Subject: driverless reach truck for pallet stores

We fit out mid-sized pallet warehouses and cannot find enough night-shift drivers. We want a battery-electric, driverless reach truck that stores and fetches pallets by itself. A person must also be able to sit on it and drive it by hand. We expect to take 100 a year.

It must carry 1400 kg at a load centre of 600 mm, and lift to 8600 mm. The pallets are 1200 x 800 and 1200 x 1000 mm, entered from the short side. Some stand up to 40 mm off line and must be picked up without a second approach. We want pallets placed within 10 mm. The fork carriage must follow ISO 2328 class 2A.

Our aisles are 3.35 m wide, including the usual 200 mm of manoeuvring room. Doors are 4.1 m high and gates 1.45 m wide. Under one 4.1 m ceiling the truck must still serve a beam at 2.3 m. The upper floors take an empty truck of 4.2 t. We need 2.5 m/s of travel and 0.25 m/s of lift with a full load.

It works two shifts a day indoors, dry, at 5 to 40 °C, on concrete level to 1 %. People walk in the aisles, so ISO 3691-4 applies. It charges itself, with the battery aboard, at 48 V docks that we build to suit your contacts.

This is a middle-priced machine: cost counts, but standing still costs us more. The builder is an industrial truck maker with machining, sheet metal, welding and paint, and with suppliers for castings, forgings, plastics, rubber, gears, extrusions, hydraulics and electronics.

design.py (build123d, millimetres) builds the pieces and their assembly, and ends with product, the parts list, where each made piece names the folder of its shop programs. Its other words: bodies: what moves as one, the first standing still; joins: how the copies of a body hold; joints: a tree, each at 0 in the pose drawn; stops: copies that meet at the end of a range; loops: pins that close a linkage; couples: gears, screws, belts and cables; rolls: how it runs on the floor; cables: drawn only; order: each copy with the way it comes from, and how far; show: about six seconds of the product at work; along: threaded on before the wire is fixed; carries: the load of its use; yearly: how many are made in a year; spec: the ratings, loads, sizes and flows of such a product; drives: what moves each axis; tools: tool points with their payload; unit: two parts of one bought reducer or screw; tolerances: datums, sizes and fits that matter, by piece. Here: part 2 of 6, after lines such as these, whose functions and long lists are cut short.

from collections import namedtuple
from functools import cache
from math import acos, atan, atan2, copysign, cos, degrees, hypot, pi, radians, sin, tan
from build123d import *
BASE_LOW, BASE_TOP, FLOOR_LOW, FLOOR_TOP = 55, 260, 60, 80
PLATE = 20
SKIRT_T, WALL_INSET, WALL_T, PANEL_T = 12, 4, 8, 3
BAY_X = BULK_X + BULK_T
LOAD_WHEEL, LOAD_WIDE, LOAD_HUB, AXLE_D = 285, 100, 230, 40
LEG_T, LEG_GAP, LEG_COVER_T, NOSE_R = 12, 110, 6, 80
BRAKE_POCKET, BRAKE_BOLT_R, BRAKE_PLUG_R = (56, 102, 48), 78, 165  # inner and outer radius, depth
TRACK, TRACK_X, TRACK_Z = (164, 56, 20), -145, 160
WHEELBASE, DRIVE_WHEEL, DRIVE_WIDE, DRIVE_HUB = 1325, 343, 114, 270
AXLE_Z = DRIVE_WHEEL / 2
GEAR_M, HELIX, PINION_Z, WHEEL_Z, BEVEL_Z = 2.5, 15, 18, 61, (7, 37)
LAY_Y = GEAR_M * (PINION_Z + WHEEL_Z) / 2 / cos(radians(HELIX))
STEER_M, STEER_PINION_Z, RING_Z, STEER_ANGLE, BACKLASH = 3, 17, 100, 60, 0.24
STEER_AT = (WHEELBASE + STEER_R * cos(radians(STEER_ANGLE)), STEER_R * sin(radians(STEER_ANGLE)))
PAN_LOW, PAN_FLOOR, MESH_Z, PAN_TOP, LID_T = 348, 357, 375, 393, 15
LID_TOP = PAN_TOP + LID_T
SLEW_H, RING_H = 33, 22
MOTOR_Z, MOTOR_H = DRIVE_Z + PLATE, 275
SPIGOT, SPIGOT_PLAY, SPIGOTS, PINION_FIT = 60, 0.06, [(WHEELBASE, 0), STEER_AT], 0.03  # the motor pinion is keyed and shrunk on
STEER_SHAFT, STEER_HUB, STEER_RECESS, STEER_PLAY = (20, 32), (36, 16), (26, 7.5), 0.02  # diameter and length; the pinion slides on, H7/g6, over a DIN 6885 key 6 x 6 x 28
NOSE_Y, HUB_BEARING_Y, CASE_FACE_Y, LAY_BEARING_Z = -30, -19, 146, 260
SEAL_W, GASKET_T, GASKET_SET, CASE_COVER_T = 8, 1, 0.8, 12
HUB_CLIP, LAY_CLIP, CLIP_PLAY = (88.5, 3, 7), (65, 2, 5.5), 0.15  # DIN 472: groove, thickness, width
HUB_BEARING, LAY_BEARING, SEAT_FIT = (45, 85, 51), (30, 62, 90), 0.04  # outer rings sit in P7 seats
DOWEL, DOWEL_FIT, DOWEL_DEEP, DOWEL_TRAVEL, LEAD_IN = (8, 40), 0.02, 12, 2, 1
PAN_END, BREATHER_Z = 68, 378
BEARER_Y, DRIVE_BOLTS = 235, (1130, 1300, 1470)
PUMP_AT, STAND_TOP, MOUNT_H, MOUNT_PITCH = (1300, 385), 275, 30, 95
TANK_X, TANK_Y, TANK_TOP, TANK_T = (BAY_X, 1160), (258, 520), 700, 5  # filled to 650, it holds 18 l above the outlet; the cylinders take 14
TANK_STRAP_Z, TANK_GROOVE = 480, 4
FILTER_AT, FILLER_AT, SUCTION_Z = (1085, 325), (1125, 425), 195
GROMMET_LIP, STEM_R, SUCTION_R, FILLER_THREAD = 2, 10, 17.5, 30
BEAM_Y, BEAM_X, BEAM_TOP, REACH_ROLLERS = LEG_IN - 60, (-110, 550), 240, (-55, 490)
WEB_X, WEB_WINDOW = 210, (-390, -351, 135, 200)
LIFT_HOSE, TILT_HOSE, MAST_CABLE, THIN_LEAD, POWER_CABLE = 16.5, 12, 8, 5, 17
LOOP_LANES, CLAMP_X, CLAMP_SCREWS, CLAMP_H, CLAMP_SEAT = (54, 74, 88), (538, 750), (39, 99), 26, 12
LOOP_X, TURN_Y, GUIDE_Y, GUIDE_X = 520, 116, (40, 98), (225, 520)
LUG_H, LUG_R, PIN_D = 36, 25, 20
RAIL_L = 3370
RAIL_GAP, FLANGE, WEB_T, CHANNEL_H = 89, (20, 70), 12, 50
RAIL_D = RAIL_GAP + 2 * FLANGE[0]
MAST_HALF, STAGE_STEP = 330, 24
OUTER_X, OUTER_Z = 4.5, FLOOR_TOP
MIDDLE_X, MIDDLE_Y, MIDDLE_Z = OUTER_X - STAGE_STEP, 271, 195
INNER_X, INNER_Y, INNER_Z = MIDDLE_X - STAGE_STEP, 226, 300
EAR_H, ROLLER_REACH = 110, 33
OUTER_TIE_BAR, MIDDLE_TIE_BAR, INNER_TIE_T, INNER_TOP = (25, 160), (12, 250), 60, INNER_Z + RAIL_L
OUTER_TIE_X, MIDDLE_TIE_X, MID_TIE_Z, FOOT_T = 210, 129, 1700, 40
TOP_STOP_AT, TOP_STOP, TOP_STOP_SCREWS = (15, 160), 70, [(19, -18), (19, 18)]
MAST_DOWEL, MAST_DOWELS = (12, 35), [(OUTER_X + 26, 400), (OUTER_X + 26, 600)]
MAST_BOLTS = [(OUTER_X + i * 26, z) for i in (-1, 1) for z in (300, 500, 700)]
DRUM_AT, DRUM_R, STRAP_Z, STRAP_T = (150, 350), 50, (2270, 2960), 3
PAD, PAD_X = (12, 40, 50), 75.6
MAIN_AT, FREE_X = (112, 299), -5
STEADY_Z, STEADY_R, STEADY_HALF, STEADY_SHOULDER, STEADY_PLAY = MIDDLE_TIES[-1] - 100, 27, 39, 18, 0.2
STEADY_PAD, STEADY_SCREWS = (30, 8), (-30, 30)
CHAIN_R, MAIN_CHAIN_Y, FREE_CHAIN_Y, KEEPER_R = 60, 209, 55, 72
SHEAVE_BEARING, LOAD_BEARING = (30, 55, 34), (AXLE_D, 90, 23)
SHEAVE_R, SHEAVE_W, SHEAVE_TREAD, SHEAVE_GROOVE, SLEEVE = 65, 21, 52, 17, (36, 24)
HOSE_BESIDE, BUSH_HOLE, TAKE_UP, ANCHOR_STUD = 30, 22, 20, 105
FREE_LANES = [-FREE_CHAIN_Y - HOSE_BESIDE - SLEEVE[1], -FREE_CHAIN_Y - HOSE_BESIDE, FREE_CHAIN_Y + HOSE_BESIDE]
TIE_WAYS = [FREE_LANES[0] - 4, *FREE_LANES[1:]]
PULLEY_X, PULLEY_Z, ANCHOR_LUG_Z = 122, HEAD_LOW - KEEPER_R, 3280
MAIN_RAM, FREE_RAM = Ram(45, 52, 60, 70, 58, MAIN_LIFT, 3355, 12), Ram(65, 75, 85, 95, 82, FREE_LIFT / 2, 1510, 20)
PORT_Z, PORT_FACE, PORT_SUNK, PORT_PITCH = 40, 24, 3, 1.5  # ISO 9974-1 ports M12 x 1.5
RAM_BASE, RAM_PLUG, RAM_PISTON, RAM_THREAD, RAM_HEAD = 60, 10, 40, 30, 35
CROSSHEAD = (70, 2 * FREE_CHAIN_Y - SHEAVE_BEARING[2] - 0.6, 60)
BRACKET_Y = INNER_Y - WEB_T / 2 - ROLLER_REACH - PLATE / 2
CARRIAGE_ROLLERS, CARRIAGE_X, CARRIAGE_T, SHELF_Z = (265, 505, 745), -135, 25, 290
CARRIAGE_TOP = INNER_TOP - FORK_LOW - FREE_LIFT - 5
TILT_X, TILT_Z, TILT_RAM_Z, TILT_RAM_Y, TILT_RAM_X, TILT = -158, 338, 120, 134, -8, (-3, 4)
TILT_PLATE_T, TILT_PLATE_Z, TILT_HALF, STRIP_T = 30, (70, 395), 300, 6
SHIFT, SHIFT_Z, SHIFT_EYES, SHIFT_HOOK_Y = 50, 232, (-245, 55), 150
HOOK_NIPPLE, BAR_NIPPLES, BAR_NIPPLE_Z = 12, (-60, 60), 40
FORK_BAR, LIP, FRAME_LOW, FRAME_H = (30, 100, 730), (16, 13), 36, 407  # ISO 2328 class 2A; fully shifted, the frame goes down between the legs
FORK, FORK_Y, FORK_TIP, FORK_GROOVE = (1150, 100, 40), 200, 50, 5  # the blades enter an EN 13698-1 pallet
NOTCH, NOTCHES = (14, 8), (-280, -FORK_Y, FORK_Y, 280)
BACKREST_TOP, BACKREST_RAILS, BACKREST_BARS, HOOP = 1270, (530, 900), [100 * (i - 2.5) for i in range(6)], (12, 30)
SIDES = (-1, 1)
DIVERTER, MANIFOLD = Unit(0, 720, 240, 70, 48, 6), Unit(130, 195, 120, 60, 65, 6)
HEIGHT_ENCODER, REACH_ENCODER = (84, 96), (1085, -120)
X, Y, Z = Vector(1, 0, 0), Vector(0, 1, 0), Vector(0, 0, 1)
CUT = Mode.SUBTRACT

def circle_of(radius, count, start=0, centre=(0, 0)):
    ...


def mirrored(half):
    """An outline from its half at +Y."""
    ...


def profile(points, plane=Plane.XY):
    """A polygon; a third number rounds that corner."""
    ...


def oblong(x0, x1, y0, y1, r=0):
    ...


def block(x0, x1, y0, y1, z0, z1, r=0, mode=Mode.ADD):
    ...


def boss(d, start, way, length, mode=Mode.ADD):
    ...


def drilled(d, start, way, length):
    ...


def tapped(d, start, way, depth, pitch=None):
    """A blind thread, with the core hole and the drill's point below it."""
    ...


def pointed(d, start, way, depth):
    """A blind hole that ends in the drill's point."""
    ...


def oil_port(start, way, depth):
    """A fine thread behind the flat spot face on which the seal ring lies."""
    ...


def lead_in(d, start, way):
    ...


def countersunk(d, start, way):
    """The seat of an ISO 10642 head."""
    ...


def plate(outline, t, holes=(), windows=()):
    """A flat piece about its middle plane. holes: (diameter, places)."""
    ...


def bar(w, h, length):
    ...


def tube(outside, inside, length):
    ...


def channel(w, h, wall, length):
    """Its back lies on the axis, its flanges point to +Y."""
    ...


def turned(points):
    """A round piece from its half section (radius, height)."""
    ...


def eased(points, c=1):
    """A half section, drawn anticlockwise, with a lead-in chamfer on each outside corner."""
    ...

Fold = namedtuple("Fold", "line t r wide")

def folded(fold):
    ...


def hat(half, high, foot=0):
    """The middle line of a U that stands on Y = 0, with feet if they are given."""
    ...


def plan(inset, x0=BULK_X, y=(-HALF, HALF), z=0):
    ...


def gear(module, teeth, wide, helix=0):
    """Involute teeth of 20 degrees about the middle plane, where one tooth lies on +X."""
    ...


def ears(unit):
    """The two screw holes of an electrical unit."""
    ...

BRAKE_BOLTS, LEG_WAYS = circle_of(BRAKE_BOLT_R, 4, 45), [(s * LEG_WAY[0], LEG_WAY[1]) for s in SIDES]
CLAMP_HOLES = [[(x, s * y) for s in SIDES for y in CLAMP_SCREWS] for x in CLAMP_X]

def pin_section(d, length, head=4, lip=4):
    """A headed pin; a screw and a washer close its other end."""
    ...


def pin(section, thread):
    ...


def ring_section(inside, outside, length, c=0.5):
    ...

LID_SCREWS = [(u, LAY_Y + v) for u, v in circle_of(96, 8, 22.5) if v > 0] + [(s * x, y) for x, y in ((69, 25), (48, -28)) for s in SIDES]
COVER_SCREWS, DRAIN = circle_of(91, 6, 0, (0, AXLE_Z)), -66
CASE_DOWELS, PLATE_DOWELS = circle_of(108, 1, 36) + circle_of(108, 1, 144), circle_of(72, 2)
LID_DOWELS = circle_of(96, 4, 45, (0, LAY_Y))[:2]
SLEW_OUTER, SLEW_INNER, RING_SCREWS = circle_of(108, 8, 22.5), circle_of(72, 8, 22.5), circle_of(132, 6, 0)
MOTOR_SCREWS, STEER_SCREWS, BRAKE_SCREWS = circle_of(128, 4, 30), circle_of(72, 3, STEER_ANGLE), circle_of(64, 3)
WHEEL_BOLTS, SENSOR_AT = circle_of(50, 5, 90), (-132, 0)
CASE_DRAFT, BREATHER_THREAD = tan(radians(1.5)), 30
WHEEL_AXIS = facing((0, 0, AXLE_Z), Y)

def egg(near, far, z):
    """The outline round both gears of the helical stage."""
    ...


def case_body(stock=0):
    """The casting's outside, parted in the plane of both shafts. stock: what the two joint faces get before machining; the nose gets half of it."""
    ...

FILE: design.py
def case_room(past=0):
    """The cored room: gear pan, shaft way and crown chamber. past: the length of the core prints."""
    with BuildPart() as part:
        extrude(egg(34, 86, PAN_FLOOR), PAN_TOP + past - PAN_FLOOR, dir=Z)
        fillet(part.edges().group_by(Axis.Z)[0], 3)
        boss(52, (0, LAY_Y, AXLE_Z), Z, PAN_FLOOR - AXLE_Z)
        revolve(profile([(0, NOSE_Y - past), (38, NOSE_Y - past), (38, 58, 4), (82, 60, 5), (82, CASE_FACE_Y + past), (0, CASE_FACE_Y + past)], WHEEL_AXIS), Axis((0, 0, AXLE_Z), Y))
    return part.part


def dowel_seats(hole, slot, top, depth):
    """For two dowels in a line along X: a reamed hole, and a slot that takes up the scatter of their distance."""
    wide = DOWEL[0] + DOWEL_FIT
    drilled(wide, (*hole, top), -Z, depth)
    with BuildSketch(Plane.XY.offset(top)) as sketch:
        with Locations(slot):
            SlotCenterToCenter(DOWEL_TRAVEL, wide)
    extrude(sketch.sketch, depth, dir=-Z, mode=CUT)


def make_gear_case():
    with BuildPart() as part:
        add(case_body())
        add(case_room(), mode=CUT)
        drilled(HUB_BEARING[1] - SEAT_FIT, (0, NOSE_Y, AXLE_Z), Y, HUB_BEARING_Y + HUB_BEARING[2] - NOSE_Y)
        drilled(LAY_BEARING[1] - SEAT_FIT, (0, LAY_Y, LAY_BEARING_Z), Z, PAN_FLOOR - LAY_BEARING_Z)
        lead_in(HUB_BEARING[1] - SEAT_FIT, (0, NOSE_Y, AXLE_Z), Y)
        lead_in(LAY_BEARING[1] - SEAT_FIT, (0, LAY_Y, PAN_FLOOR), -Z)
        for x, y in LID_SCREWS:
            tapped(10, (x, y, PAN_TOP), -Z, 20)
        dowel_seats(*CASE_DOWELS, PAN_TOP, DOWEL_DEEP + 2)
        for x, y in LID_DOWELS:
            pointed(DOWEL[0] - DOWEL_FIT, (x, y, PAN_TOP), -Z, DOWEL[1] - DOWEL_DEEP + 2)
        oil_port((0, -PAN_END, BREATHER_Z), Y, BREATHER_THREAD)
        drilled(HUB_CLIP[0], (0, HUB_BEARING_Y, AXLE_Z), -Y, HUB_CLIP[1] + CLIP_PLAY)
        drilled(LAY_CLIP[0], (0, LAY_Y, LAY_BEARING_Z + LAY_BEARING[2]), Z, LAY_CLIP[1] + CLIP_PLAY)
        for x, z in COVER_SCREWS:
            tapped(8, (x, CASE_FACE_Y, z), -Y, 16)
    return part.part


def make_case_cover():
    with BuildSketch() as disc:
        Circle(104)
    return plate(disc.sketch, CASE_COVER_T, [(9, [(x, z - AXLE_Z) for x, z in COVER_SCREWS]), (12, [(0, DRAIN)])])


def make_cover_gasket():
    with BuildSketch() as disc:
        Circle(100)
    return plate(disc.sketch, GASKET_T, [(8.5, [(x, z - AXLE_Z) for x, z in COVER_SCREWS]), (164, [(0, 0)])])


def make_case_lid():
    """Two dowels in the case guide it, and its countersunk screws centre it; the slewing ring's dowels pass freely through it."""
    with BuildPart() as part:
        add(plate(egg(142, 106, 0), LID_T, [(56, [(0, 0)]), (10, SLEW_OUTER), (8, RING_SCREWS), (11, LID_SCREWS), (DOWEL[0] + 1, CASE_DOWELS + LID_DOWELS)]))
        for x, y in LID_SCREWS:
            countersunk(10, (x, y, LID_T / 2), -Z)
    return part.part


def drive_plate_blank(seats):
    holes = [(seats, SPIGOTS), (11, [(WHEELBASE + x, y) for x, y in SLEW_INNER]), (12, [(WHEELBASE + x, y) for x, y in [*MOTOR_SCREWS, SENSOR_AT]]),
             (8, [(STEER_AT[0] + x, STEER_AT[1] + y) for x, y in STEER_SCREWS]), (13.5, [(x, s * BEARER_Y) for x in DRIVE_BOLTS for s in SIDES])]
    return plate(plan(SKIRT_T + 12, 1100, (-BEARER_Y - 18, BEARER_Y + 18)), PLATE, holes)


def make_drive_plate():
    with BuildPart() as part:
        add(drive_plate_blank(SPIGOT))
        for x, y in SPIGOTS:
            lead_in(SPIGOT, (x, y, PLATE / 2), -Z)
        dowel_seats(*[(WHEELBASE + x, y) for x, y in PLATE_DOWELS], PLATE / 2, PLATE)
    return part.part


def blank(module, teeth, wide, bore, helix=0):
    r, tip, z = bore / 2, module * (teeth / cos(radians(helix)) + 2) / 2, wide / 2
    return [(r + 0.5, -z), (tip, -z), (tip, z), (r + 0.5, z), (r, z - 0.5), (r, 0.5 - z)]


def steering_blank(wide):
    """A hub above the teeth gives the key its length; below, a recess keeps washer and screw clear of the case's lid."""
    r, hub, recess, tip = STEER_SHAFT[0] / 2, STEER_HUB[0] / 2, STEER_RECESS[0] / 2, STEER_M * (STEER_PINION_Z + 2) / 2
    z = wide / 2
    top, floor = z + STEER_HUB[1], STEER_RECESS[1] - z
    return eased([(recess, -z), (tip, -z), (tip, z), (hub, z), (hub, top), (r, top), (r, floor), (recess, floor)], 0.5)


Gear = namedtuple("Gear", "module teeth wide helix section key")
LAY_TIP = GEAR_M * (WHEEL_Z / cos(radians(HELIX)) + 2) / 2
MOTOR_PINION = Gear(GEAR_M, PINION_Z, 30, HELIX, blank(GEAR_M, PINION_Z, 30, 22, HELIX), (6, 13.8))
LAY_GEAR = Gear(GEAR_M, WHEEL_Z, 26, -HELIX, eased([(14, -25), (20, -25), (20, -13), (LAY_TIP, -13), (LAY_TIP, 13), (30, 13), (30, 1), (14, 1)], 0.25), (8, 17.3))
STEER_PINION = Gear(STEER_M, STEER_PINION_Z, 24, 0, steering_blank(24), (6, 12.8))
RING_GEAR = Gear(STEER_M, RING_Z, RING_H, 0, blank(STEER_M, RING_Z, RING_H, 240.1), None)


def toothed(wheel):
    """The turned blank with its teeth and its DIN 6885 keyway."""
    tip = max(r for r, _ in wheel.section)
    with BuildPart() as part:
        add(gear(wheel.module, wheel.teeth, wheel.wide, wheel.helix))
        inner = tip - 3 * wheel.module
        Cylinder(inner, wheel.wide, mode=CUT)
        add(turned(wheel.section) & Solid.make_cylinder(inner, 100, Plane.XY.offset(-50)))
        if wheel.key:
            block(0, wheel.key[1], -wheel.key[0] / 2, wheel.key[0] / 2, -30, 30, mode=CUT)
    return part.part


def make_motor_pinion():
    return toothed(MOTOR_PINION)


def make_lay_gear():
    return toothed(LAY_GEAR)


def make_steering_pinion():
    return toothed(STEER_PINION)


def make_ring_gear():
    with BuildPart() as part:
        add(toothed(RING_GEAR))
        with Locations(*RING_SCREWS):
            Cylinder(4.5, RING_H, mode=CUT)
    return part.part


# Along the wheel's axis, from the middle of the tyre
FLANGE_Y, SHAFT_END, KEY, KEY_FLOOR = -45, 91.5, (12, 8, 50, 61), 15
CROWN_Y = HUB_BEARING_Y + HUB_BEARING[2]
WHEEL_SHAFT = eased([(0, FLANGE_Y - 10), (24.97, FLANGE_Y - 10), (24.97, FLANGE_Y), (65, FLANGE_Y), (65, NOSE_Y - 3), (27.5, NOSE_Y - 3), (27.5, HUB_BEARING_Y),
                     (22.5, HUB_BEARING_Y), (22.5, CROWN_Y - 1), (19.98, CROWN_Y - 1), (19.98, SHAFT_END), (0, SHAFT_END)])
DRIVE_HUB_SECTION = eased([(25, -DRIVE_WIDE / 2), (DRIVE_HUB / 2, -DRIVE_WIDE / 2), (DRIVE_HUB / 2, DRIVE_WIDE / 2), (118, DRIVE_WIDE / 2), (118, FLANGE_Y), (25, FLANGE_Y)])


def make_wheel_shaft():
    w, h, length, middle = KEY
    with BuildPart() as part:
        add(turned(WHEEL_SHAFT))
        for s in SIDES:
            with BuildSketch(Plane.YZ.offset(s * KEY_FLOOR)):
                with Locations((0, middle)):
                    SlotOverall(length, w, rotation=90)
            extrude(amount=s * h, mode=CUT)
        tapped(16, (0, 0, SHAFT_END), -Z, 32)
        for x, y in WHEEL_BOLTS:
            drilled(12, (x, y, FLANGE_Y), Z, 12)
    return part.part


def make_drive_hub():
    with BuildPart() as part:
        add(turned(DRIVE_HUB_SECTION))
        for x, y in WHEEL_BOLTS:
            drilled(13.5, (x, y, FLANGE_Y), -Z, 12)
    return part.part


# ---------------------------------------------------------------- hydraulic supply
PUMP_STAND = Fold(hat(125, STAND_TOP - 4 - FLOOR_TOP), 8, 10, 230)
MOUNTS = [(i * MOUNT_PITCH, j * MOUNT_PITCH) for i in SIDES for j in SIDES]


def make_pump_stand():
    top = STAND_TOP - FLOOR_TOP
    with BuildPart() as part:
        add(folded(PUMP_STAND))
        drilled(160, (0, top, 0), -Y, 8)
        for u, v in MOUNTS:
            drilled(8, (u, top, v), -Y, 8)
        extrude(profile([(55, -40, 12), (55, 40, 12), (148, 60, 12), (148, -60, 12)], Plane((0, 0, 0), x_dir=Y, z_dir=X)), 140, both=True, mode=CUT)
    return part.part


@cache
def tank_form(wall):
    """The tank, that far inside its skin; the strap lies in a groove round it."""
    def ring(inset, z):
        d = wall + inset
        return profile(oblong(TANK_X[0] + d, TANK_X[1] - d, TANK_Y[0] + d, TANK_Y[1] - d, 22 - d), Plane.XY.offset(z))

    groove, ramp = 20.1 + 0.2 * wall, 10
    heights = [(0, FLOOR_TOP + wall), (0, TANK_STRAP_Z - groove - ramp), (TANK_GROOVE, TANK_STRAP_Z - groove),
               (TANK_GROOVE, TANK_STRAP_Z + groove), (0, TANK_STRAP_Z + groove + ramp), (0, TANK_TOP - wall)]
    with BuildPart() as part:
        loft([ring(*height) for height in heights], ruled=True)
        ends = part.edges().group_by(Axis.Z)
        fillet(ends[0] + ends[-1], 15 - wall)
    return part.part


def make_tank():
    with BuildPart() as part:
        add(tank_form(0))
        add(tank_form(TANK_T), mode=CUT)
        for x, y in (FILTER_AT, FILLER_AT):
            drilled(2 * STEM_R + 5, (x, y, TANK_TOP), -Z, TANK_T)
        drilled(2 * SUCTION_R + 5, (TANK_X[1], PUMP_AT[1], SUCTION_Z), -X, TANK_T)
    return part.part


STRAP_HALF = (TANK_Y[1] - TANK_Y[0]) / 2 - TANK_GROOVE + 1
TANK_STRAP = Fold(hat(STRAP_HALF, TANK_X[1] - TANK_GROOVE - BAY_X, 34), 2, 4, 40)
STRAP_SCREWS = [(sum(TANK_Y) / 2 + s * (STRAP_HALF + 22), TANK_STRAP_Z) for s in SIDES]


def make_tank_strap():
    with BuildPart() as part:
        add(folded(TANK_STRAP))
        for s in SIDES:
            drilled(9, (s * (STRAP_HALF + 22), -1, 0), Y, 2)
    return part.part


# ---------------------------------------------------------------- reach carriage
def make_carriage_floor():
    """Behind the web it is the tray on which the hose loops roll."""
    outline = mirrored([(BEAM_X[1], BEAM_Y), (BEAM_X[0], BEAM_Y), (BEAM_X[0], 200), (-15, 200, 30)])
    rams = [(MAIN_AT[0], s * MAIN_AT[1]) for s in SIDES]
    with BuildPart() as part:
        add(plate(outline, PLATE, [(13.5, rams), (6, [(HEIGHT_ENCODER[0], HEIGHT_ENCODER[1] + s * 50) for s in SIDES] + ears(MANIFOLD) + CLAMP_HOLES[0])]))
        for x, y in rams:
            countersunk(12, (x, y, -PLATE / 2), Z)
    return part.part


def make_carriage_beam():
    outline = [(BEAM_X[0], FLOOR_TOP), (BEAM_X[1], FLOOR_TOP), (BEAM_X[1], BEAM_TOP, 20), (BEAM_X[0], BEAM_TOP, 40)]
    return plate(outline, PLATE, [(60.3, [(x, TRACK_Z) for x in REACH_ROLLERS])])


def make_carriage_web():
    """The middle arch lets the reach cylinder through, the low one the lift hose and the leads, the window the hoses to the drum."""
    half = BEAM_Y - PLATE
    arches = [oblong(-55, 55, 0, 185, 30), oblong(130, 200, 0, 130, 20), oblong(*WEB_WINDOW, 10)]
    return plate(oblong(-half, half, FLOOR_TOP, BEAM_TOP), PLATE, windows=arches)


def make_hose_guide():
    """Two of them make the trough for a loop."""
    return plate([(GUIDE_X[0], 0), (GUIDE_X[1], 0), (GUIDE_X[1], 100, 40), (GUIDE_X[0], 100, 40)], 6)


CLAMP_OUTLINE, CLAMP_PLATE_T = oblong(-10, 10, CLAMP_SCREWS[0] - 7, CLAMP_SCREWS[1] + 7, 4), 3


def make_clamp_plate():
    """It spreads the screws' force over the plastic."""
    return plate(CLAMP_OUTLINE, CLAMP_PLATE_T, [(6.6, [(0, y) for y in CLAMP_SCREWS])])


def loop_clamp(lines):
    """Each line snaps into its seat from the side that is screwed down."""
    with BuildPart() as part:
        extrude(profile(CLAMP_OUTLINE), CLAMP_H)
        for y, d in zip(LOOP_LANES, lines):
            drilled(d, (-10, y, CLAMP_SEAT), X, 20)
            block(-10, 10, y - 0.4 * d, y + 0.4 * d, 0, CLAMP_SEAT, mode=CUT)
        for y in CLAMP_SCREWS:
            drilled(6.6, (0, y, 0), Z, CLAMP_H)
    return part.part


def make_near_clamp():
    return loop_clamp((TILT_HOSE, TILT_HOSE))


def make_far_clamp():
    return loop_clamp((LIFT_HOSE, MAST_CABLE, THIN_LEAD))


def make_carriage_gusset():
    """It passes the mast's load from the cheek to the beam, beside the front roller."""
    return bar(PLATE, BEAM_Y - MAST_HALF - 2 * PLATE, BEAM_TOP - FLOOR_TOP)


def make_mast_cheek():
    outline = [(-105, FLOOR_TOP), (WEB_X - PLATE / 2, FLOOR_TOP), (WEB_X - PLATE / 2, 400, 60), (80, 470, 60), (80, 760, 15), (-85, 760, 15), (-135, 480, 150), (-135, 300, 100)]
    return plate(outline, PLATE, [(17.5, MAST_BOLTS), (MAST_DOWEL[0] + DOWEL_FIT, MAST_DOWELS), (12, [DRUM_AT])])


HOSE_DRUM = eased([(6.75, 0), (DRUM_R, 0), (DRUM_R, 34), (75, 40), (75, 50), (11, 50), (11, 34), (6.75, 34)])


def make_hose_drum():
    """The hoses turn up the mast round it, behind its flange."""
    return turned(HOSE_DRUM)


# ---------------------------------------------------------------- mast
def make_outer_rail():
    with BuildPart() as part:
        add(channel(RAIL_D, CHANNEL_H, FLANGE[0], RAIL_L))
        for x, z in MAST_BOLTS:
            drilled(16, (x - OUTER_X, 0, z - OUTER_Z), Y, FLANGE[0])
        for x, z in MAST_DOWELS:
            for s in SIDES:
                drilled(MAST_DOWEL[0] - DOWEL_FIT, (s * (x - OUTER_X), 0, z - OUTER_Z), Y, FLANGE[0])
        for z in STRAP_Z:
            for s in SIDES:
                drilled(8, (s * 26, 0, z - OUTER_Z), Y, FLANGE[0])
    return part.part


def make_roller_ear():
    """It lengthens a rail's web, and sets the roller in the next stage's track."""
    half = RAIL_D / 2
    return plate([(-half, 0), (half, 0), (half, EAR_H, 15), (-half, EAR_H, 40)], WEB_T, [(45.3, [(STAGE_STEP, EAR_H / 2)])])


# The ties' legs bear the mast's sideways sway in torsion, so they are thick and deep
OUTER_TIE = Fold(hat(MAST_HALF + OUTER_TIE_BAR[0] / 2, OUTER_TIE_X + OUTER_TIE_BAR[0] / 2 - OUTER_X + 45), OUTER_TIE_BAR[0], 40, OUTER_TIE_BAR[1])
MIDDLE_BACK = MIDDLE_X + RAIL_D / 2
MIDDLE_TIE = Fold(hat(255, MIDDLE_TIE_X + MIDDLE_TIE_BAR[0] / 2 - MIDDLE_BACK), MIDDLE_TIE_BAR[0], 21, MIDDLE_TIE_BAR[1])


def make_outer_tie():
    return folded(OUTER_TIE)


def make_middle_tie():
    return folded(MIDDLE_TIE)


def make_anchor_lug():
    holes = [(17.5, [(PULLEY_X + CHAIN_R, 0)]), (BUSH_HOLE, [(PULLEY_X + CHAIN_R, s * HOSE_BESIDE) for s in SIDES])]
    return plate([(157, -62, 10), (OUTER_TIE_X, -62), (OUTER_TIE_X, 62), (157, 62, 10)], PLATE, holes)


def make_middle_head():
    """It lies close over the main pulleys, and keeps chains and hoses on them."""
    outline = mirrored([(155, 326, 15), (73, 326, 15), (73, 276), (MIDDLE_BACK, 276), (MIDDLE_BACK, 236), (57, 169), (88, 155), (125, 125, 20)])
    return plate(outline, PLATE, [(13.5, [(MAIN_AT[0], s * MAIN_AT[1]) for s in SIDES])])


def make_head_bar():
    return plate([(-310, 0), (310, 0), (310, 30), (220, 100, 30), (-220, 100, 30), (-310, 30)], PLATE)


HANGER_T = 12


def make_pulley_hanger(bore=SHEAVE_BEARING[0]):
    """Each pair is bored in line after welding."""
    return plate([(-32, KEEPER_R), (-32, -32, 28), (32, -32, 28), (32, KEEPER_R)], HANGER_T, [(bore, [(0, 0)])])


INNER_BACK = INNER_X + RAIL_D / 2
TIE_EDGE = [(120, 122, 20), (86, 151), (53, 164), (36, 230), (INNER_BACK, 230)]
FREE_ANCHORS = [(FREE_X + CHAIN_R, s * FREE_CHAIN_Y) for s in SIDES]
TOP_STOP_HOLES = [(TOP_STOP_AT[0] + x, s * TOP_STOP_AT[1] + y) for s in SIDES for x, y in TOP_STOP_SCREWS]


def make_inner_tie():
    """The upper one carries the top stops."""
    with BuildPart() as part:
        add(plate(mirrored(TIE_EDGE + [(INNER_BACK, 125), (62, 125, 8), (72, 105, 15)]), INNER_TIE_T))
        for x, y in TOP_STOP_HOLES:
            tapped(10, (x, y, INNER_TIE_T / 2), -Z, 24)
    return part.part


def make_top_stop():
    """If the forks rest on a beam and the chains go slack, the carriage meets it 5 above its lift, with all rollers in their tracks."""
    half = TOP_STOP / 2
    return plate(oblong(-half, half, -half, half, 8), PLATE, [(11, TOP_STOP_SCREWS)])


def tongue(half):
    """The part of a tie that reaches forward round the free-lift cylinder."""
    return [(INNER_BACK, half, 10), (FREE_X - half, half, half - 2)]


BARREL_SEAT = FREE_RAM.tube + 0.6


def make_cylinder_tie(bore=BARREL_SEAT):
    """Both free-lift chains are anchored in it."""
    holes = [(bore, [(FREE_X, 0)]), (17.5, FREE_ANCHORS), (BUSH_HOLE, [(FREE_X + CHAIN_R, y) for y in TIE_WAYS])]
    return plate(mirrored(TIE_EDGE + tongue(54)), INNER_TIE_T, holes)


def make_inner_foot():
    outline = mirrored([(120, 200, 20), (90, 240, 10), (50, 240), (42, 230), (INNER_BACK, 230)] + tongue(52))
    return plate(outline, FOOT_T, [(13.5, [(FREE_X, 0)]), (17.5, [(PULLEY_X - CHAIN_R, s * MAIN_CHAIN_Y) for s in SIDES])])


STRAP_R = MAST_HALF - MAIN_AT[1]
STRAP_FRONT = OUTER_X - RAIL_D / 2 + 5 - MAIN_AT[0]


def strap_line(r):
    """The cylinder strap lies on the rail and hooks round the barrel."""
    return [Edge.make_line((STRAP_FRONT, r), (0, r)), Edge.make_three_point_arc((0, r), (r, 0), (0, -r))]


def make_cylinder_strap():
    with BuildPart() as part:
        with BuildSketch():
            Circle(STRAP_R + STRAP_T)
            Circle(STRAP_R, mode=CUT)
            split(bisect_by=Plane.YZ)
            add(profile(oblong(STRAP_FRONT, 0, STRAP_R, STRAP_R + STRAP_T)))
        extrude(amount=25, both=True)
        for s in SIDES:
            drilled(9, (OUTER_X + s * 26 - MAIN_AT[0], STRAP_R, 0), Y, STRAP_T)
        drilled(6.6, (PAD_X - MAIN_AT[0], STRAP_R, 0), Y, STRAP_T)
    return part.part


def make_strap_pad():
    """It closes the strap's open side, between rail and barrel."""
    with BuildPart() as part:
        add(bar(*PAD))
        tapped(6, (0, 0, PAD[2]), -Z, 16)
    return part.part


MIDDLE_TIE_SIDE = MIDDLE_TIE.line[-1][0] + MIDDLE_TIE.t / 2
STEADY_FOOT, STEADY_BORE = MIDDLE_TIE_SIDE + STEADY_PAD[1] - MAIN_AT[1], MAIN_RAM.rod + STEADY_PLAY


def steady_blank():
    with BuildSketch() as outline:
        add(profile(oblong(-STEADY_HALF, STEADY_HALF, STEADY_FOOT, STEADY_SHOULDER, 2)))
        Circle(STEADY_R)
    with BuildPart() as part:
        add(plate(outline.sketch, PLATE))
        for x in STEADY_SCREWS:
            drilled(7, (x, STEADY_SHOULDER, 0), -Y, STEADY_SHOULDER - STEADY_FOOT)
    return part.part


def make_plunger_steady():
    """It rises with the main plunger and, together with the head, holds its upper end upright against buckling. Its greased bore takes no thrust."""
    with BuildPart() as part:
        add(steady_blank())
        drilled(STEADY_BORE, (0, 0, -PLATE / 2), Z, PLATE)
        lead_in(STEADY_BORE, (0, 0, -PLATE / 2), Z)
    return part.part


def make_steady_pad():
    """The steady's flat seat on the corner of the top tie. The welding jig sets it from the plunger's hole in the head.
    It is tapped after welding; the front hole's run-out in the tie is not drawn"""
    with BuildPart() as part:
        add(bar(*STEADY_PAD, 2 * STEADY_HALF))
        for x in STEADY_SCREWS:
            drilled(6, (0, STEADY_PAD[1] / 2, STEADY_HALF + x), -Y, STEADY_PAD[1])
    return part.part


# Each chain pulley takes a leaf chain LH1234. Beside it every hose and cable has a sheave of its own, which runs free on a collared sleeve
CHAIN_LANE, RING_STEP = (-15.5, 13.5), 0.5
TREAD, BORE_R, RING_HALF = 51, (SHEAVE_BEARING[1] - SEAT_FIT) / 2, SHEAVE_BEARING[2] / 2 - RING_STEP
PULLEY = [(BORE_R - 2, -RING_HALF - 2), (61, -RING_HALF - 2), (62, -RING_HALF - 1), (62, CHAIN_LANE[0]), (TREAD, CHAIN_LANE[0]), (TREAD, CHAIN_LANE[1]), (62, CHAIN_LANE[1]),
          (62, RING_HALF - 1), (61, RING_HALF), (BORE_R + 1, RING_HALF), (BORE_R, RING_HALF - 1), (BORE_R, -RING_HALF), (BORE_R - 2, -RING_HALF)]
HOSE_SHEAVE = [(r, z - SHEAVE_W / 2) for r, z in ring_section(SLEEVE[0] + 0.3, 2 * SHEAVE_R, SHEAVE_W)]
SLEEVE_BORE_R, SLEEVE_COLLAR = SHEAVE_BEARING[0] / 2 + 0.1, (42, 2)
PULLEY_SPACER = eased([(SLEEVE_BORE_R, 0), (SLEEVE_COLLAR[0] / 2, 0), (SLEEVE_COLLAR[0] / 2, SLEEVE_COLLAR[1]), (SLEEVE[0] / 2, SLEEVE_COLLAR[1]),
                       (SLEEVE[0] / 2, SLEEVE[1]), (SLEEVE_BORE_R, SLEEVE[1])], 0.5)
STACK_HALF = SHEAVE_BEARING[2] / 2 + SLEEVE[1] + 0.3
PULLEY_PIN = pin_section(SHEAVE_BEARING[0] - 0.02, 2 * (STACK_HALF + HANGER_T) + 0.4, lip=7)
CROSSHEAD_PIN = pin_section(SHEAVE_BEARING[0] - 0.02, 2 * (FREE_CHAIN_Y + STACK_HALF) + SLEEVE[1], lip=7)
CROSSHEAD_SCREWS = [(s * 23, 0) for s in SIDES]


def make_chain_pulley():
    return turned(PULLEY)


def make_hose_sheave():
    with BuildPart() as part:
        add(turned(HOSE_SHEAVE))
        with BuildSketch(Plane.XZ):
            with Locations((SHEAVE_TREAD + SHEAVE_GROOVE, 0)):
                SlotOverall(2 * SHEAVE_GROOVE, SHEAVE_GROOVE)
        revolve(axis=Axis.Z, mode=CUT)
    return part.part


def make_pulley_spacer():
    return turned(PULLEY_SPACER)


def make_pulley_pin():
    return pin(PULLEY_PIN, 12)


def make_crosshead_pin():
    return pin(CROSSHEAD_PIN, 12)


def make_crosshead():
    """The chain pulleys' bearings lie against its faces. Z is the pin's axis, Y points up."""
    w, length, h = CROSSHEAD
    with BuildPart() as part:
        add(bar(w, h, length))
        drilled(SHEAVE_BEARING[0], (0, 0, 0), Z, length)
        for x, _ in CROSSHEAD_SCREWS:
            drilled(9, (x, h / 2, length / 2), -Y, h)
    return part.part


def make_chain_keeper():
    """Its arms keep slack chains and hoses on the free-lift pulleys."""
    low, arm = CROSSHEAD[2] / 2, SHEAVE_W / 2 - FREE_LANES[0]
    half = [(30, low), (30, KEEPER_R, 5), (arm, KEEPER_R), (arm, KEEPER_R + 12, 5), (30, KEEPER_R + 22)]
    return plate(half + [(-p[0], *p[1:]) for p in reversed(half)], 10)


# ---------------------------------------------------------------- lift cylinders: single-acting plungers
def barrel_length(ram):
    return RAM_PLUG + RAM_PISTON + ram.stroke - 2


def base_section(ram):
    return eased([(0, 0), (ram.tube / 2, 0), (ram.tube / 2, RAM_BASE), (ram.bore / 2 - 0.15, RAM_BASE), (ram.bore / 2 - 0.15, RAM_BASE + RAM_PLUG), (0, RAM_BASE + RAM_PLUG)])


def collar_section(ram):
    """It is welded over the barrel's end, at 0; the gland's O-ring seals in its plain mouth."""
    socket, thread = ram.tube / 2 + 0.15, ram.thread / 2
    return [(socket + 1, -10), (ram.collar / 2 - 1, -10), (ram.collar / 2, -9), (ram.collar / 2, RAM_THREAD + 1), (ram.collar / 2 - 1, RAM_THREAD + 2),
            (thread + 1, RAM_THREAD + 2), (thread + 0.5, RAM_THREAD + 1.5), (thread + 0.5, RAM_THREAD - 3), (thread, RAM_THREAD - 3), (thread, 0), (socket, 0), (socket, -9)]

SEAL_GROOVE, BLEED_Z, BLEED_DEEP, SPANNER_HOLE = (45, 54), 37.5, 7, 6


def gland_section(ram):
    """It guides the plunger. The lip seal lies in a closed groove under the wiper, the O-ring in the thread's relief."""
    rod, thread, top = ram.rod / 2, ram.thread / 2, RAM_THREAD + RAM_HEAD
    return [(rod + 0.6, 0), (thread - 1.5, 0), (thread, 1.5), (thread, RAM_THREAD - 4), (thread - 1.5, RAM_THREAD - 4), (thread - 1.5, RAM_THREAD), (ram.collar / 2, RAM_THREAD),
            (ram.collar / 2, top - 1), (ram.collar / 2 - 1, top), (rod + 6.5, top), (rod + 6, top - 0.5), (rod + 6, top - 7), (rod + 0.05, top - 7),
            (rod + 0.05, SEAL_GROOVE[1]), (rod + 4, SEAL_GROOVE[1]), (rod + 4, SEAL_GROOVE[0]), (rod + 0.05, SEAL_GROOVE[0]), (rod + 0.05, 0.55)]


def piston_section(ram):
    head, hole, seat = 0.75 * ram.screw + 1, ram.screw / 2 + 0.75, ram.screw + 3
    return eased([(head, 0), (ram.bore / 2 - 0.15, 0), (ram.bore / 2 - 0.15, RAM_PISTON), (hole, RAM_PISTON), (hole, seat), (head, seat)], 0.5)


def gland(ram):
    """The bleed screw seats in the drill's point; a hook spanner turns it by the two blind holes."""
    r = ram.collar / 2
    with BuildPart() as part:
        add(turned(gland_section(ram)))
        tapped(5, (r, 0, BLEED_Z), -X, BLEED_DEEP)
        drilled(2, (r, 0, BLEED_Z), -X, r)
        for s in SIDES:
            pointed(SPANNER_HOLE, (0, s * r, BLEED_Z), -s * Y, SPANNER_HOLE)
    return part.part


def piston(ram):
    """It only guides and stops: the oil passes by its flat, and by the cross hole while it stands on the base."""
    with BuildPart() as part:
        add(turned(piston_section(ram)))
        block(ram.rod / 2, ram.bore, -ram.bore, ram.bore, 0, RAM_PISTON, mode=CUT)
        drilled(6, (0, 0, 6), X, ram.bore)
    return part.part


def port_thread(ram):
    return ram.tube / 2 - 8


def ram_base(ram):
    """Its port takes the hose-break valve."""
    with BuildPart() as part:
        add(turned(base_section(ram)))
        tapped(12, (0, 0, 0), Z, 20)
        pointed(8, (0, 0, RAM_BASE + RAM_PLUG), -Z, RAM_BASE + RAM_PLUG - PORT_Z + 2)
        oil_port((ram.tube / 2, 0, PORT_Z), -X, port_thread(ram))
    return part.part


def plunger(ram, screws, d):
    """Too long for the lathe, so it has no lead-in and goes through the seals on a fitting cone"""
    with BuildPart() as part:
        boss(ram.rod, (0, 0, 0), Z, ram.length)
        tapped(ram.screw, (0, 0, 0), Z, 2 * ram.screw + 2)
        for x, y in screws:
            tapped(d, (x, y, ram.length), -Z, 26)
    return part.part


def make_main_base():
    return ram_base(MAIN_RAM)


def make_main_barrel():
    return tube(MAIN_RAM.tube, MAIN_RAM.bore, barrel_length(MAIN_RAM))


def make_main_collar():
    return turned(collar_section(MAIN_RAM))


def make_main_gland():
    return gland(MAIN_RAM)


def make_main_piston():
    return piston(MAIN_RAM)


def make_main_plunger():
    return plunger(MAIN_RAM, [(0, 0)], 12)


def make_free_base():
    return ram_base(FREE_RAM)


def make_free_barrel():
    return tube(FREE_RAM.tube, FREE_RAM.bore, barrel_length(FREE_RAM))


def make_free_collar():
    return turned(collar_section(FREE_RAM))


def make_free_gland():
    return gland(FREE_RAM)


def make_free_piston():
    return piston(FREE_RAM)


def make_free_plunger():
    return plunger(FREE_RAM, CROSSHEAD_SCREWS, 8)


# ---------------------------------------------------------------- fork carriage, tilt frame, shift frame
CARRIAGE_BACK, KEEL_Y = 15, TILT_RAM_Y - 38


def make_carriage_bracket():
    front = CARRIAGE_X
    outline = [(-100, 85, 20), (CARRIAGE_BACK, 85, 20), (CARRIAGE_BACK, CARRIAGE_TOP, 8), (front, CARRIAGE_TOP, 20), (front, TILT_Z + 27, 8), (TILT_X - 27, TILT_Z + 27, 25),
               (TILT_X - 27, TILT_Z - 20, 25), (front, TILT_Z - 60, 20), (front, 170, 15)]
    return plate(outline, PLATE, [(45.3, [(INNER_X, z) for z in CARRIAGE_ROLLERS]), (PIN_D + 3, [(TILT_X, TILT_Z)]), (PIN_D, [(TILT_RAM_X, TILT_RAM_Z)])])


def make_carriage_bar():
    with BuildPart() as part:
        add(bar(CARRIAGE_T, 120, 2 * BRACKET_Y - PLATE))
        for y, _ in ears(DIVERTER):
            tapped(DIVERTER.screw, (-CARRIAGE_T / 2, 0, BRACKET_Y - PLATE / 2 + y), X, 15)
    return part.part


def make_carriage_keel():
    front = CARRIAGE_X + CARRIAGE_T
    return plate([(front, 180), (-45, 90, 20), (CARRIAGE_BACK, 90, 20), (CARRIAGE_BACK, 190, 20), (-45, SHELF_Z), (front, SHELF_Z)], 10, [(PIN_D, [(TILT_RAM_X, TILT_RAM_Z)])])


def make_anchor_shelf():
    outline = mirrored([(CARRIAGE_X + CARRIAGE_T, KEEL_Y - 5), (-46, KEEL_Y - 5), (-46, 44), (-64, 20, 20)])
    return plate(outline, PLATE, [(17.5, [(FREE_X - CHAIN_R, s * FREE_CHAIN_Y) for s in SIDES])])


STRIP_SCREWS = (-260, 0, 260)


def tilt_plate_blank(stock):
    """stock: what the two edges that carry the slide strips get before machining."""
    outline = oblong(-TILT_HALF, TILT_HALF, TILT_PLATE_Z[0] - stock, TILT_PLATE_Z[1] + stock)
    return plate(outline, TILT_PLATE_T, [(PIN_D, [(SHIFT_EYES[0], SHIFT_Z)])], [oblong(-220, 220, 170, 305, 25)])


def make_tilt_plate():
    with BuildPart() as part:
        add(tilt_plate_blank(0))
        for y in STRIP_SCREWS:
            tapped(5, (y, TILT_PLATE_Z[0], 0), Y, 14)
            tapped(5, (y, TILT_PLATE_Z[1], 0), -Y, 14)
    return part.part


def make_slide_strip():
    with BuildPart() as part:
        add(channel(TILT_PLATE_T + 2 * STRIP_T, 25, STRIP_T, 2 * TILT_HALF))
        for y in STRIP_SCREWS:
            drilled(5.5, (0, 0, TILT_HALF + y), Y, STRIP_T)
            countersunk(5, (0, 0, TILT_HALF + y), Y)
    return part.part


Rebate = namedtuple("Rebate", "length wide high step deep")
SHIFT_HOOK = Rebate(100, 62, 50, TILT_PLATE_T + 2 * STRIP_T + 0.6, 25)
FORK_RAIL = Rebate(FORK_BAR[2], FORK_BAR[0], FORK_BAR[1], FORK_BAR[0] - LIP[0], LIP[1])


def rebated(size):
    """A bar along X with a step milled out of its upper edge at Y = 0; its top lies at Z = 0."""
    with BuildPart() as part:
        block(-size.length / 2, size.length / 2, 0, size.wide, -size.high, 0)
        block(-size.length / 2, size.length / 2, 0, size.step, -size.deep, 0, mode=CUT)
    return part.part


def make_shift_hook():
    """The upper ones pull on their strip, and take a grease nipple."""
    with BuildPart() as part:
        add(rebated(SHIFT_HOOK))
        drilled(6, (0, SHIFT_HOOK.wide, -HOOK_NIPPLE), -Y, SHIFT_HOOK.wide - SHIFT_HOOK.step)
    return part.part


CAMERA_SCREWS = (-35, 35)


def make_fork_bar():
    """The upper one's notches locate the forks. The lower one presses on its strip, and takes two grease nipples."""
    with BuildPart() as part:
        add(rebated(FORK_RAIL))
        for x in NOTCHES:
            block(x - NOTCH[0] / 2, x + NOTCH[0] / 2, 0, FORK_BAR[0], -NOTCH[1], 0, mode=CUT)
        for x in BAR_NIPPLES:
            drilled(6, (x, 0, -BAR_NIPPLE_Z), Y, FORK_BAR[0])
        for s in SIDES:
            tapped(10, (s * FORK_BAR[2] / 2, FORK_BAR[0] / 2, -55), -s * X, 26)
        for x in CAMERA_SCREWS:
            tapped(5, (x, FORK_BAR[0] - 11, 0), -Z, 12)
    return part.part


UPRIGHT = (16, 40, FRAME_H - 2 * FORK_BAR[1])


def make_frame_upright():
    return bar(*UPRIGHT)


def make_shift_post():
    """The shift cylinder's rod is bolted to its back."""
    with BuildPart() as part:
        add(bar(FORK_BAR[0], 80, UPRIGHT[2]))
        drilled(25, (-FORK_BAR[0] / 2, 0, SHIFT_Z - FRAME_LOW - FORK_BAR[1]), X, FORK_BAR[0])
    return part.part


HOOP_HALF, HOOP_LOW = FORK_BAR[2] / 2 + HOOP[0] / 2, FRAME_LOW + 20
HOOP_FOLD = Fold(hat(HOOP_HALF, BACKREST_TOP - HOOP[0] / 2 - HOOP_LOW), HOOP[0], 90, HOOP[1])
HOOP_SCREWS = (FRAME_LOW + 55, FRAME_LOW + FRAME_H - 55)


def make_backrest_hoop():
    """Its screws lie flush, so that it goes down between the legs."""
    with BuildPart() as part:
        add(folded(HOOP_FOLD))
        for z in HOOP_SCREWS:
            drilled(11, (-HOOP_HALF - HOOP[0], z - HOOP_LOW, 0), X, 2 * HOOP_HALF + 2 * HOOP[0])
            for s in SIDES:
                countersunk(10, (s * (HOOP_HALF + HOOP[0] / 2), z - HOOP_LOW, 0), -s * X)
    return part.part


def make_backrest_rail():
    return bar(10, 40, FORK_BAR[2])


SLAT_LOW = BACKREST_RAILS[0] - 20


def make_backrest_slat():
    return bar(10, 30, BACKREST_TOP - HOOP[0] - SLAT_LOW)


# ---------------------------------------------------------------- bought parts
def hexagon(across, z0, z1, mode=Mode.ADD):
    extrude(profile(circle_of(across / 3 ** 0.5, 6), Plane.XY.offset(z0)), z1 - z0, dir=Z, mode=mode)


CAP_HEAD = {3: 5.5, 4: 7, 5: 8.5, 6: 10, 8: 13, 10: 16, 12: 18, 16: 24, 20: 30, 24: 36}
KEY_SIZE = {3: 2.5, 4: 3, 5: 4, 6: 5, 8: 6, 10: 8, 12: 10, 16: 14, 20: 17}


@cache
def make_screw(standard, d, length):
    with BuildPart() as part:
        boss(d, (0, 0, 0), -Z, length)
        if standard == "ISO4762":
            boss(CAP_HEAD[d], (0, 0, 0), Z, d)
            hexagon(KEY_SIZE[d], 0.45 * d, d, CUT)
        elif standard == "ISO7380":
            add(Solid.make_cone(0.875 * d, 0.45 * d, 0.55 * d))
        elif standard == "ISO10642":
            add(Solid.make_cone(1.12 * d, 0.5 * d, 0.62 * d, Plane((0, 0, 0), z_dir=-Z)))
        elif standard == "ISO4017":
            hexagon(CAP_HEAD[d], 0, 0.625 * d)
    return part.part


def make_nut(d, high):
    with BuildPart() as part:
        hexagon(1.5 * d, 0, high)
        drilled(d, (0, 0, 0), Z, high)
    return part.part


def make_dowel(d, length):
    return turned(eased([(0, 0), (d / 2, 0), (d / 2, length), (0, length)], d / 10))


def race(size, outer, step=0):
    """One ring of a rolling bearing; the rollers are drawn as a rib on the inner one. step: how far its faces stand back."""
    bore, outside, wide = size
    r, rib, gap = (bore + outside) / 4, (outside - bore) / 12, 0.02 if outer else -0.02
    back, lip, low, high = (outside if outer else bore) / 2, r - rib + gap, wide / 4 - gap, 0.75 * wide + gap
    return turned([(back, step), (lip, step), (lip, low), (r + rib + gap, low), (r + rib + gap, high), (lip, high), (lip, wide - step), (back, wide - step)])


def make_mast_rail():
    root = (RAIL_GAP / 2, WEB_T / 2, 3)
    quarter = [(RAIL_D / 2, FLANGE[1] / 2), (RAIL_GAP / 2, FLANGE[1] / 2), root]
    with BuildPart() as part:
        extrude(profile(mirrored(quarter + [(-p[0], *p[1:]) for p in reversed(quarter)])), RAIL_L, dir=Z)
    return part.part


FORK_END, FORK_SCREW_X, HOOK_H = FORK_TIP - FORK[2] - FORK[0], LIP[0] / 2 + 1.5, 27


def make_fork():
    """The tip sensor's lead lies sunk in a groove along the blade; the screw in the upper hook drops into a notch of the bar."""
    length, wide, t = FORK
    with BuildPart() as part:
        add(plate([(0, 490), (-t, 490, 15), (-t, 0, 18), (FORK_END, 0), (FORK_END, -18), (-620, -t, 400), (0, -t, 45)], wide))
        for s, seat in zip(SIDES, (FRAME_LOW - 1, FRAME_LOW + FRAME_H)):
            hook = [(0, 0), (LIP[0] + 0.5, 0), (LIP[0] + 0.5, 0.5 - LIP[1]), (29, 0.5 - LIP[1]), (29, HOOK_H), (0, HOOK_H)]
            extrude(profile([(x, seat + s * z) for x, z in hook]), 40, both=True)
            block(FORK_END, 0, -9 - FORK_GROOVE / 2, -9 + FORK_GROOVE / 2, *sorted((s * wide / 2, s * (wide / 2 - FORK_GROOVE))), mode=CUT)
            drilled(6, (FORK_END, -9, s * 35), X, 16)
        drilled(10, (FORK_SCREW_X, FRAME_LOW + FRAME_H, 0), Y, HOOK_H)
    return part.part


POCKET_FLOOR = LOAD_WIDE / 2 - BRAKE_POCKET[2]


def make_wheel_brake():
    """Its flat arm brings the lead out past the tyre."""
    face = LEG_GAP / 2
    with BuildPart() as part:
        add(turned([(62, 13), (98, 13), (98, face), (62, face), (62, 26.3), (91, 26.3), (91, 19.7), (62, 19.7)]))
        block(90, BRAKE_PLUG_R, -10, 10, face - 3, face)
        block(BRAKE_PLUG_R - 16, BRAKE_PLUG_R, -10, 10, face - 16, face)
        for x, y in BRAKE_BOLTS:
            drilled(8, (x, y, face), -Z, 16)
    return part.part


def make_wheel_brake_disc():
    with BuildPart() as part:
        add(turned([(58, POCKET_FLOOR), (100, POCKET_FLOOR), (100, 11), (61, 11), (61, 20), (90, 20), (90, 26), (58, 26)]))
        for x, y in BRAKE_BOLTS:
            drilled(8, (x, y, POCKET_FLOOR), Z, 9)
    return part.part


def make_circlip(groove, t, wide):
    r = groove / 2
    with BuildPart() as part:
        add(tube(groove, groove - 2 * wide, t))
        block(0, r + 1, -4, 4, 0, t, mode=CUT)
        for x, y in [(r * 0.98 - wide, s * 8.5) for s in SIDES]:
            boss(7, (x, y, 0), Z, t)
            drilled(2.5, (x, y, 0), Z, t)
    return part.part


def make_shaft_seal():
    """Its lip is drawn as it is before the shaft spreads it."""
    r = HUB_BEARING[1] / 2
    return turned([(29, 0), (r + 0.1, 0), (r + 0.1, SEAL_W), (r - 2.5, SEAL_W), (r - 2.5, 2.5), (31, 2.5), (31, 7), (28.5, 7), (26.9, 5.5), (29, 2.5)])


def make_tyre(outside, bore, wide):
    return turned([(bore / 2, -wide / 2), (outside / 2 - 4, -wide / 2), (outside / 2, 6 - wide / 2), (outside / 2, wide / 2 - 6), (outside / 2 - 4, wide / 2), (bore / 2, wide / 2)])


def make_roller(outside, stub, stub_length, reach):
    """A combined roller on its weld stub; the side roller stands out of its face."""
    with BuildPart() as part:
        add(turned([(0, -stub_length), (stub / 2, -stub_length), (stub / 2, 0), (stub / 2 + 4, 0), (stub / 2 + 4, 4), (outside / 2 - 2, 4), (outside / 2, 6), (outside / 2, reach - 5), (outside / 2 - 2, reach - 3), (0, reach - 3)]))
        boss(16, (0, -10, reach - 8.2), Y, 20)
    return part.part


def make_slewing_outer():
    with BuildPart() as part:
        add(turned([(90.03, 0), (120, 0), (120, 28), (90.03, 28), (90.03, 22.03), (95.03, 22.03), (95.03, 10.97), (90.03, 10.97)]))
        for x, y in SLEW_OUTER:
            drilled(11, (x, y, 0), Z, 28)
            drilled(17, (x, y, 17), Z, 11)
        for x, y in CASE_DOWELS:
            drilled(DOWEL[0] - DOWEL_FIT, (x, y, 0), Z, 28)
    return part.part


def make_slewing_inner():
    with BuildPart() as part:
        add(turned([(57, 5), (90, 5), (90, 11), (95, 11), (95, 22), (90, 22), (90, SLEW_H), (57, SLEW_H)]))
        for x, y in SLEW_INNER:
            drilled(10, (x, y, 5), Z, SLEW_H)
        for x, y in PLATE_DOWELS:
            drilled(DOWEL[0] - DOWEL_FIT, (x, y, 5), Z, SLEW_H)
    return part.part


BEVEL_SLOPE = BEVEL_Z[0] / BEVEL_Z[1]


def make_crown_wheel():
    """Drawn to its pitch cone."""
    with BuildPart() as part:
        add(turned([(20, CROWN_Y), (28, CROWN_Y), (28, 66), (75, 72), (75, LAY_Y - 75 * BEVEL_SLOPE), (50, LAY_Y - 50 * BEVEL_SLOPE), (46, 84), (29, 84), (29, 92), (20, 92)]))
        block(-23.3, 23.3, -6, 6, CROWN_Y, 92, mode=CUT)
    return part.part


def make_bevel_pinion():
    top = MESH_Z + 0.5
    with BuildPart() as part:
        add(turned([(0, AXLE_Z + 50), (50 * BEVEL_SLOPE - 0.3, AXLE_Z + 50), (75 * BEVEL_SLOPE - 0.3, AXLE_Z + 75), (14, AXLE_Z + 80), (19, AXLE_Z + 85), (19, LAY_BEARING_Z),
                    (15, LAY_BEARING_Z), (15, MESH_Z - 25.5), (13.98, MESH_Z - 25.5), (13.98, top), (0, top)]))
        block(10, 17, -4, 4, MESH_Z - 24, top - 1, mode=CUT)
        drilled(12, (0, 0, top), -Z, 28)
    return part.part


def make_key():
    w, h, length, _ = KEY
    with BuildPart() as part:
        with BuildSketch():
            SlotOverall(length - 0.1, w - 0.02)
        extrude(amount=h)
    return part.part


def make_gear_key():
    return bar(7, 7.98, 22)


def motor_frame(r, low, high, rods):
    """Stator stack between a slotted end shield and the flange, with four tie rods."""
    boss(2 * r - 10, (0, 0, low), Z, high - low - 70)
    boss(2 * r, (0, 0, high - 70), Z, 70)
    with Locations((0, 0, high - 35)):
        with PolarLocations(r, 24, rods + 7.5):
            Box(14, r / 8, 44, mode=CUT)
    for x, y in circle_of(r + 1, 4, rods):
        boss(r / 14, (x, y, low - 5), Z, high - low - 60)
        boss(r / 6, (x, y, high - 72), Z, 12)


def lugs(places, d, high, hole):
    for x, y in places:
        with Locations(Location((x * 0.85, y * 0.85, 0), (0, 0, degrees(atan2(y, x))))):
            Box(0.3 * hypot(x, y), d, high, align=(Align.CENTER, Align.CENTER, Align.MIN))
        boss(d, (x, y, 0), Z, high)
        drilled(hole, (x, y, 0), Z, high)


def make_traction_stator():
    with BuildPart() as part:
        boss(220, (0, 0, 0), Z, 16)
        lugs(MOTOR_SCREWS, 30, 16, 13.5)
        motor_frame(110, 16, MOTOR_H, 75)
        block(-135, -100, -40, 40, MOTOR_H - 65, MOTOR_H - 10, 6)
        drilled(170, (0, 0, 0), Z, 12)
        boss(SPIGOT - SPIGOT_PLAY, (0, 0, -6), Z, 18)
        drilled(30.06, (0, 0, -6), Z, MOTOR_H + 6)
        drilled(120.6, (0, 0, 49.95), Z, 150.1)
        for x, y in BRAKE_SCREWS:
            drilled(6, (x, y, MOTOR_H), -Z, 16)
    return part.part


def make_traction_rotor():
    low = MESH_Z - MOTOR_PINION.wide / 2 - MOTOR_Z
    shoulder, seat = low + MOTOR_PINION.wide, (22 + PINION_FIT) / 2
    with BuildPart() as part:
        add(turned([(0, low), (seat, low), (seat, shoulder), (15, shoulder), (15, 50), (60, 50), (60, 200), (15, 200), (15, MOTOR_H), (10, MOTOR_H), (10, MOTOR_H + 24), (0, MOTOR_H + 24)]))
        block(0, 13.5, -2.98, 2.98, low + 2, shoulder - 2)
        block(0, 12.5, -2.98, 2.98, MOTOR_H + 3, MOTOR_H + 22)
    return part.part


def make_brake():
    with BuildPart() as part:
        add(turned([(22, 0), (75, 0), (75, 6), (72, 6), (72, 20), (75, 20), (75, 48), (73, 50), (22, 50), (22, 16.3), (56, 16.3), (56, 7.7), (22, 7.7)]))
        for x, y in BRAKE_SCREWS:
            drilled(6.6, (x, y, 0), Z, 50)
            drilled(11, (x, y, 43), Z, 7)
    return part.part


def make_brake_disc():
    with BuildPart() as part:
        add(turned([(10.02, 1), (18, 1), (18, 8), (55, 8), (55, 16), (18, 16), (18, 23), (10.02, 23)]))
        block(0, 12.8, -3, 3, 1, 23, mode=CUT)
    return part.part


STEER_MESH_Z, STEER_H = LID_TOP + 14, 265
STEER_SHOULDER = STEER_MESH_Z + STEER_PINION.wide / 2 + STEER_HUB[1] - MOTOR_Z
STEER_TIP, STEER_THREAD = STEER_SHOULDER - STEER_SHAFT[1], 19


def make_steering_motor():
    """Gearbox, motor, spring-applied brake and encoder stand in one housing, from the flange up."""
    with BuildPart() as part:
        boss(104, (0, 0, 0), Z, 90)
        lugs(STEER_SCREWS, 22, 10, 9)
        motor_frame(54, 90, STEER_H - 25, 15)
        boss(58, (0, 0, STEER_H - 25), Z, 25)
        boss(SPIGOT - SPIGOT_PLAY, (0, 0, -6), Z, 6)
        drilled(25.06, (0, 0, -6), Z, 36)
        drilled(70.6, (0, 0, 19.95), Z, 40.1)
    return part.part
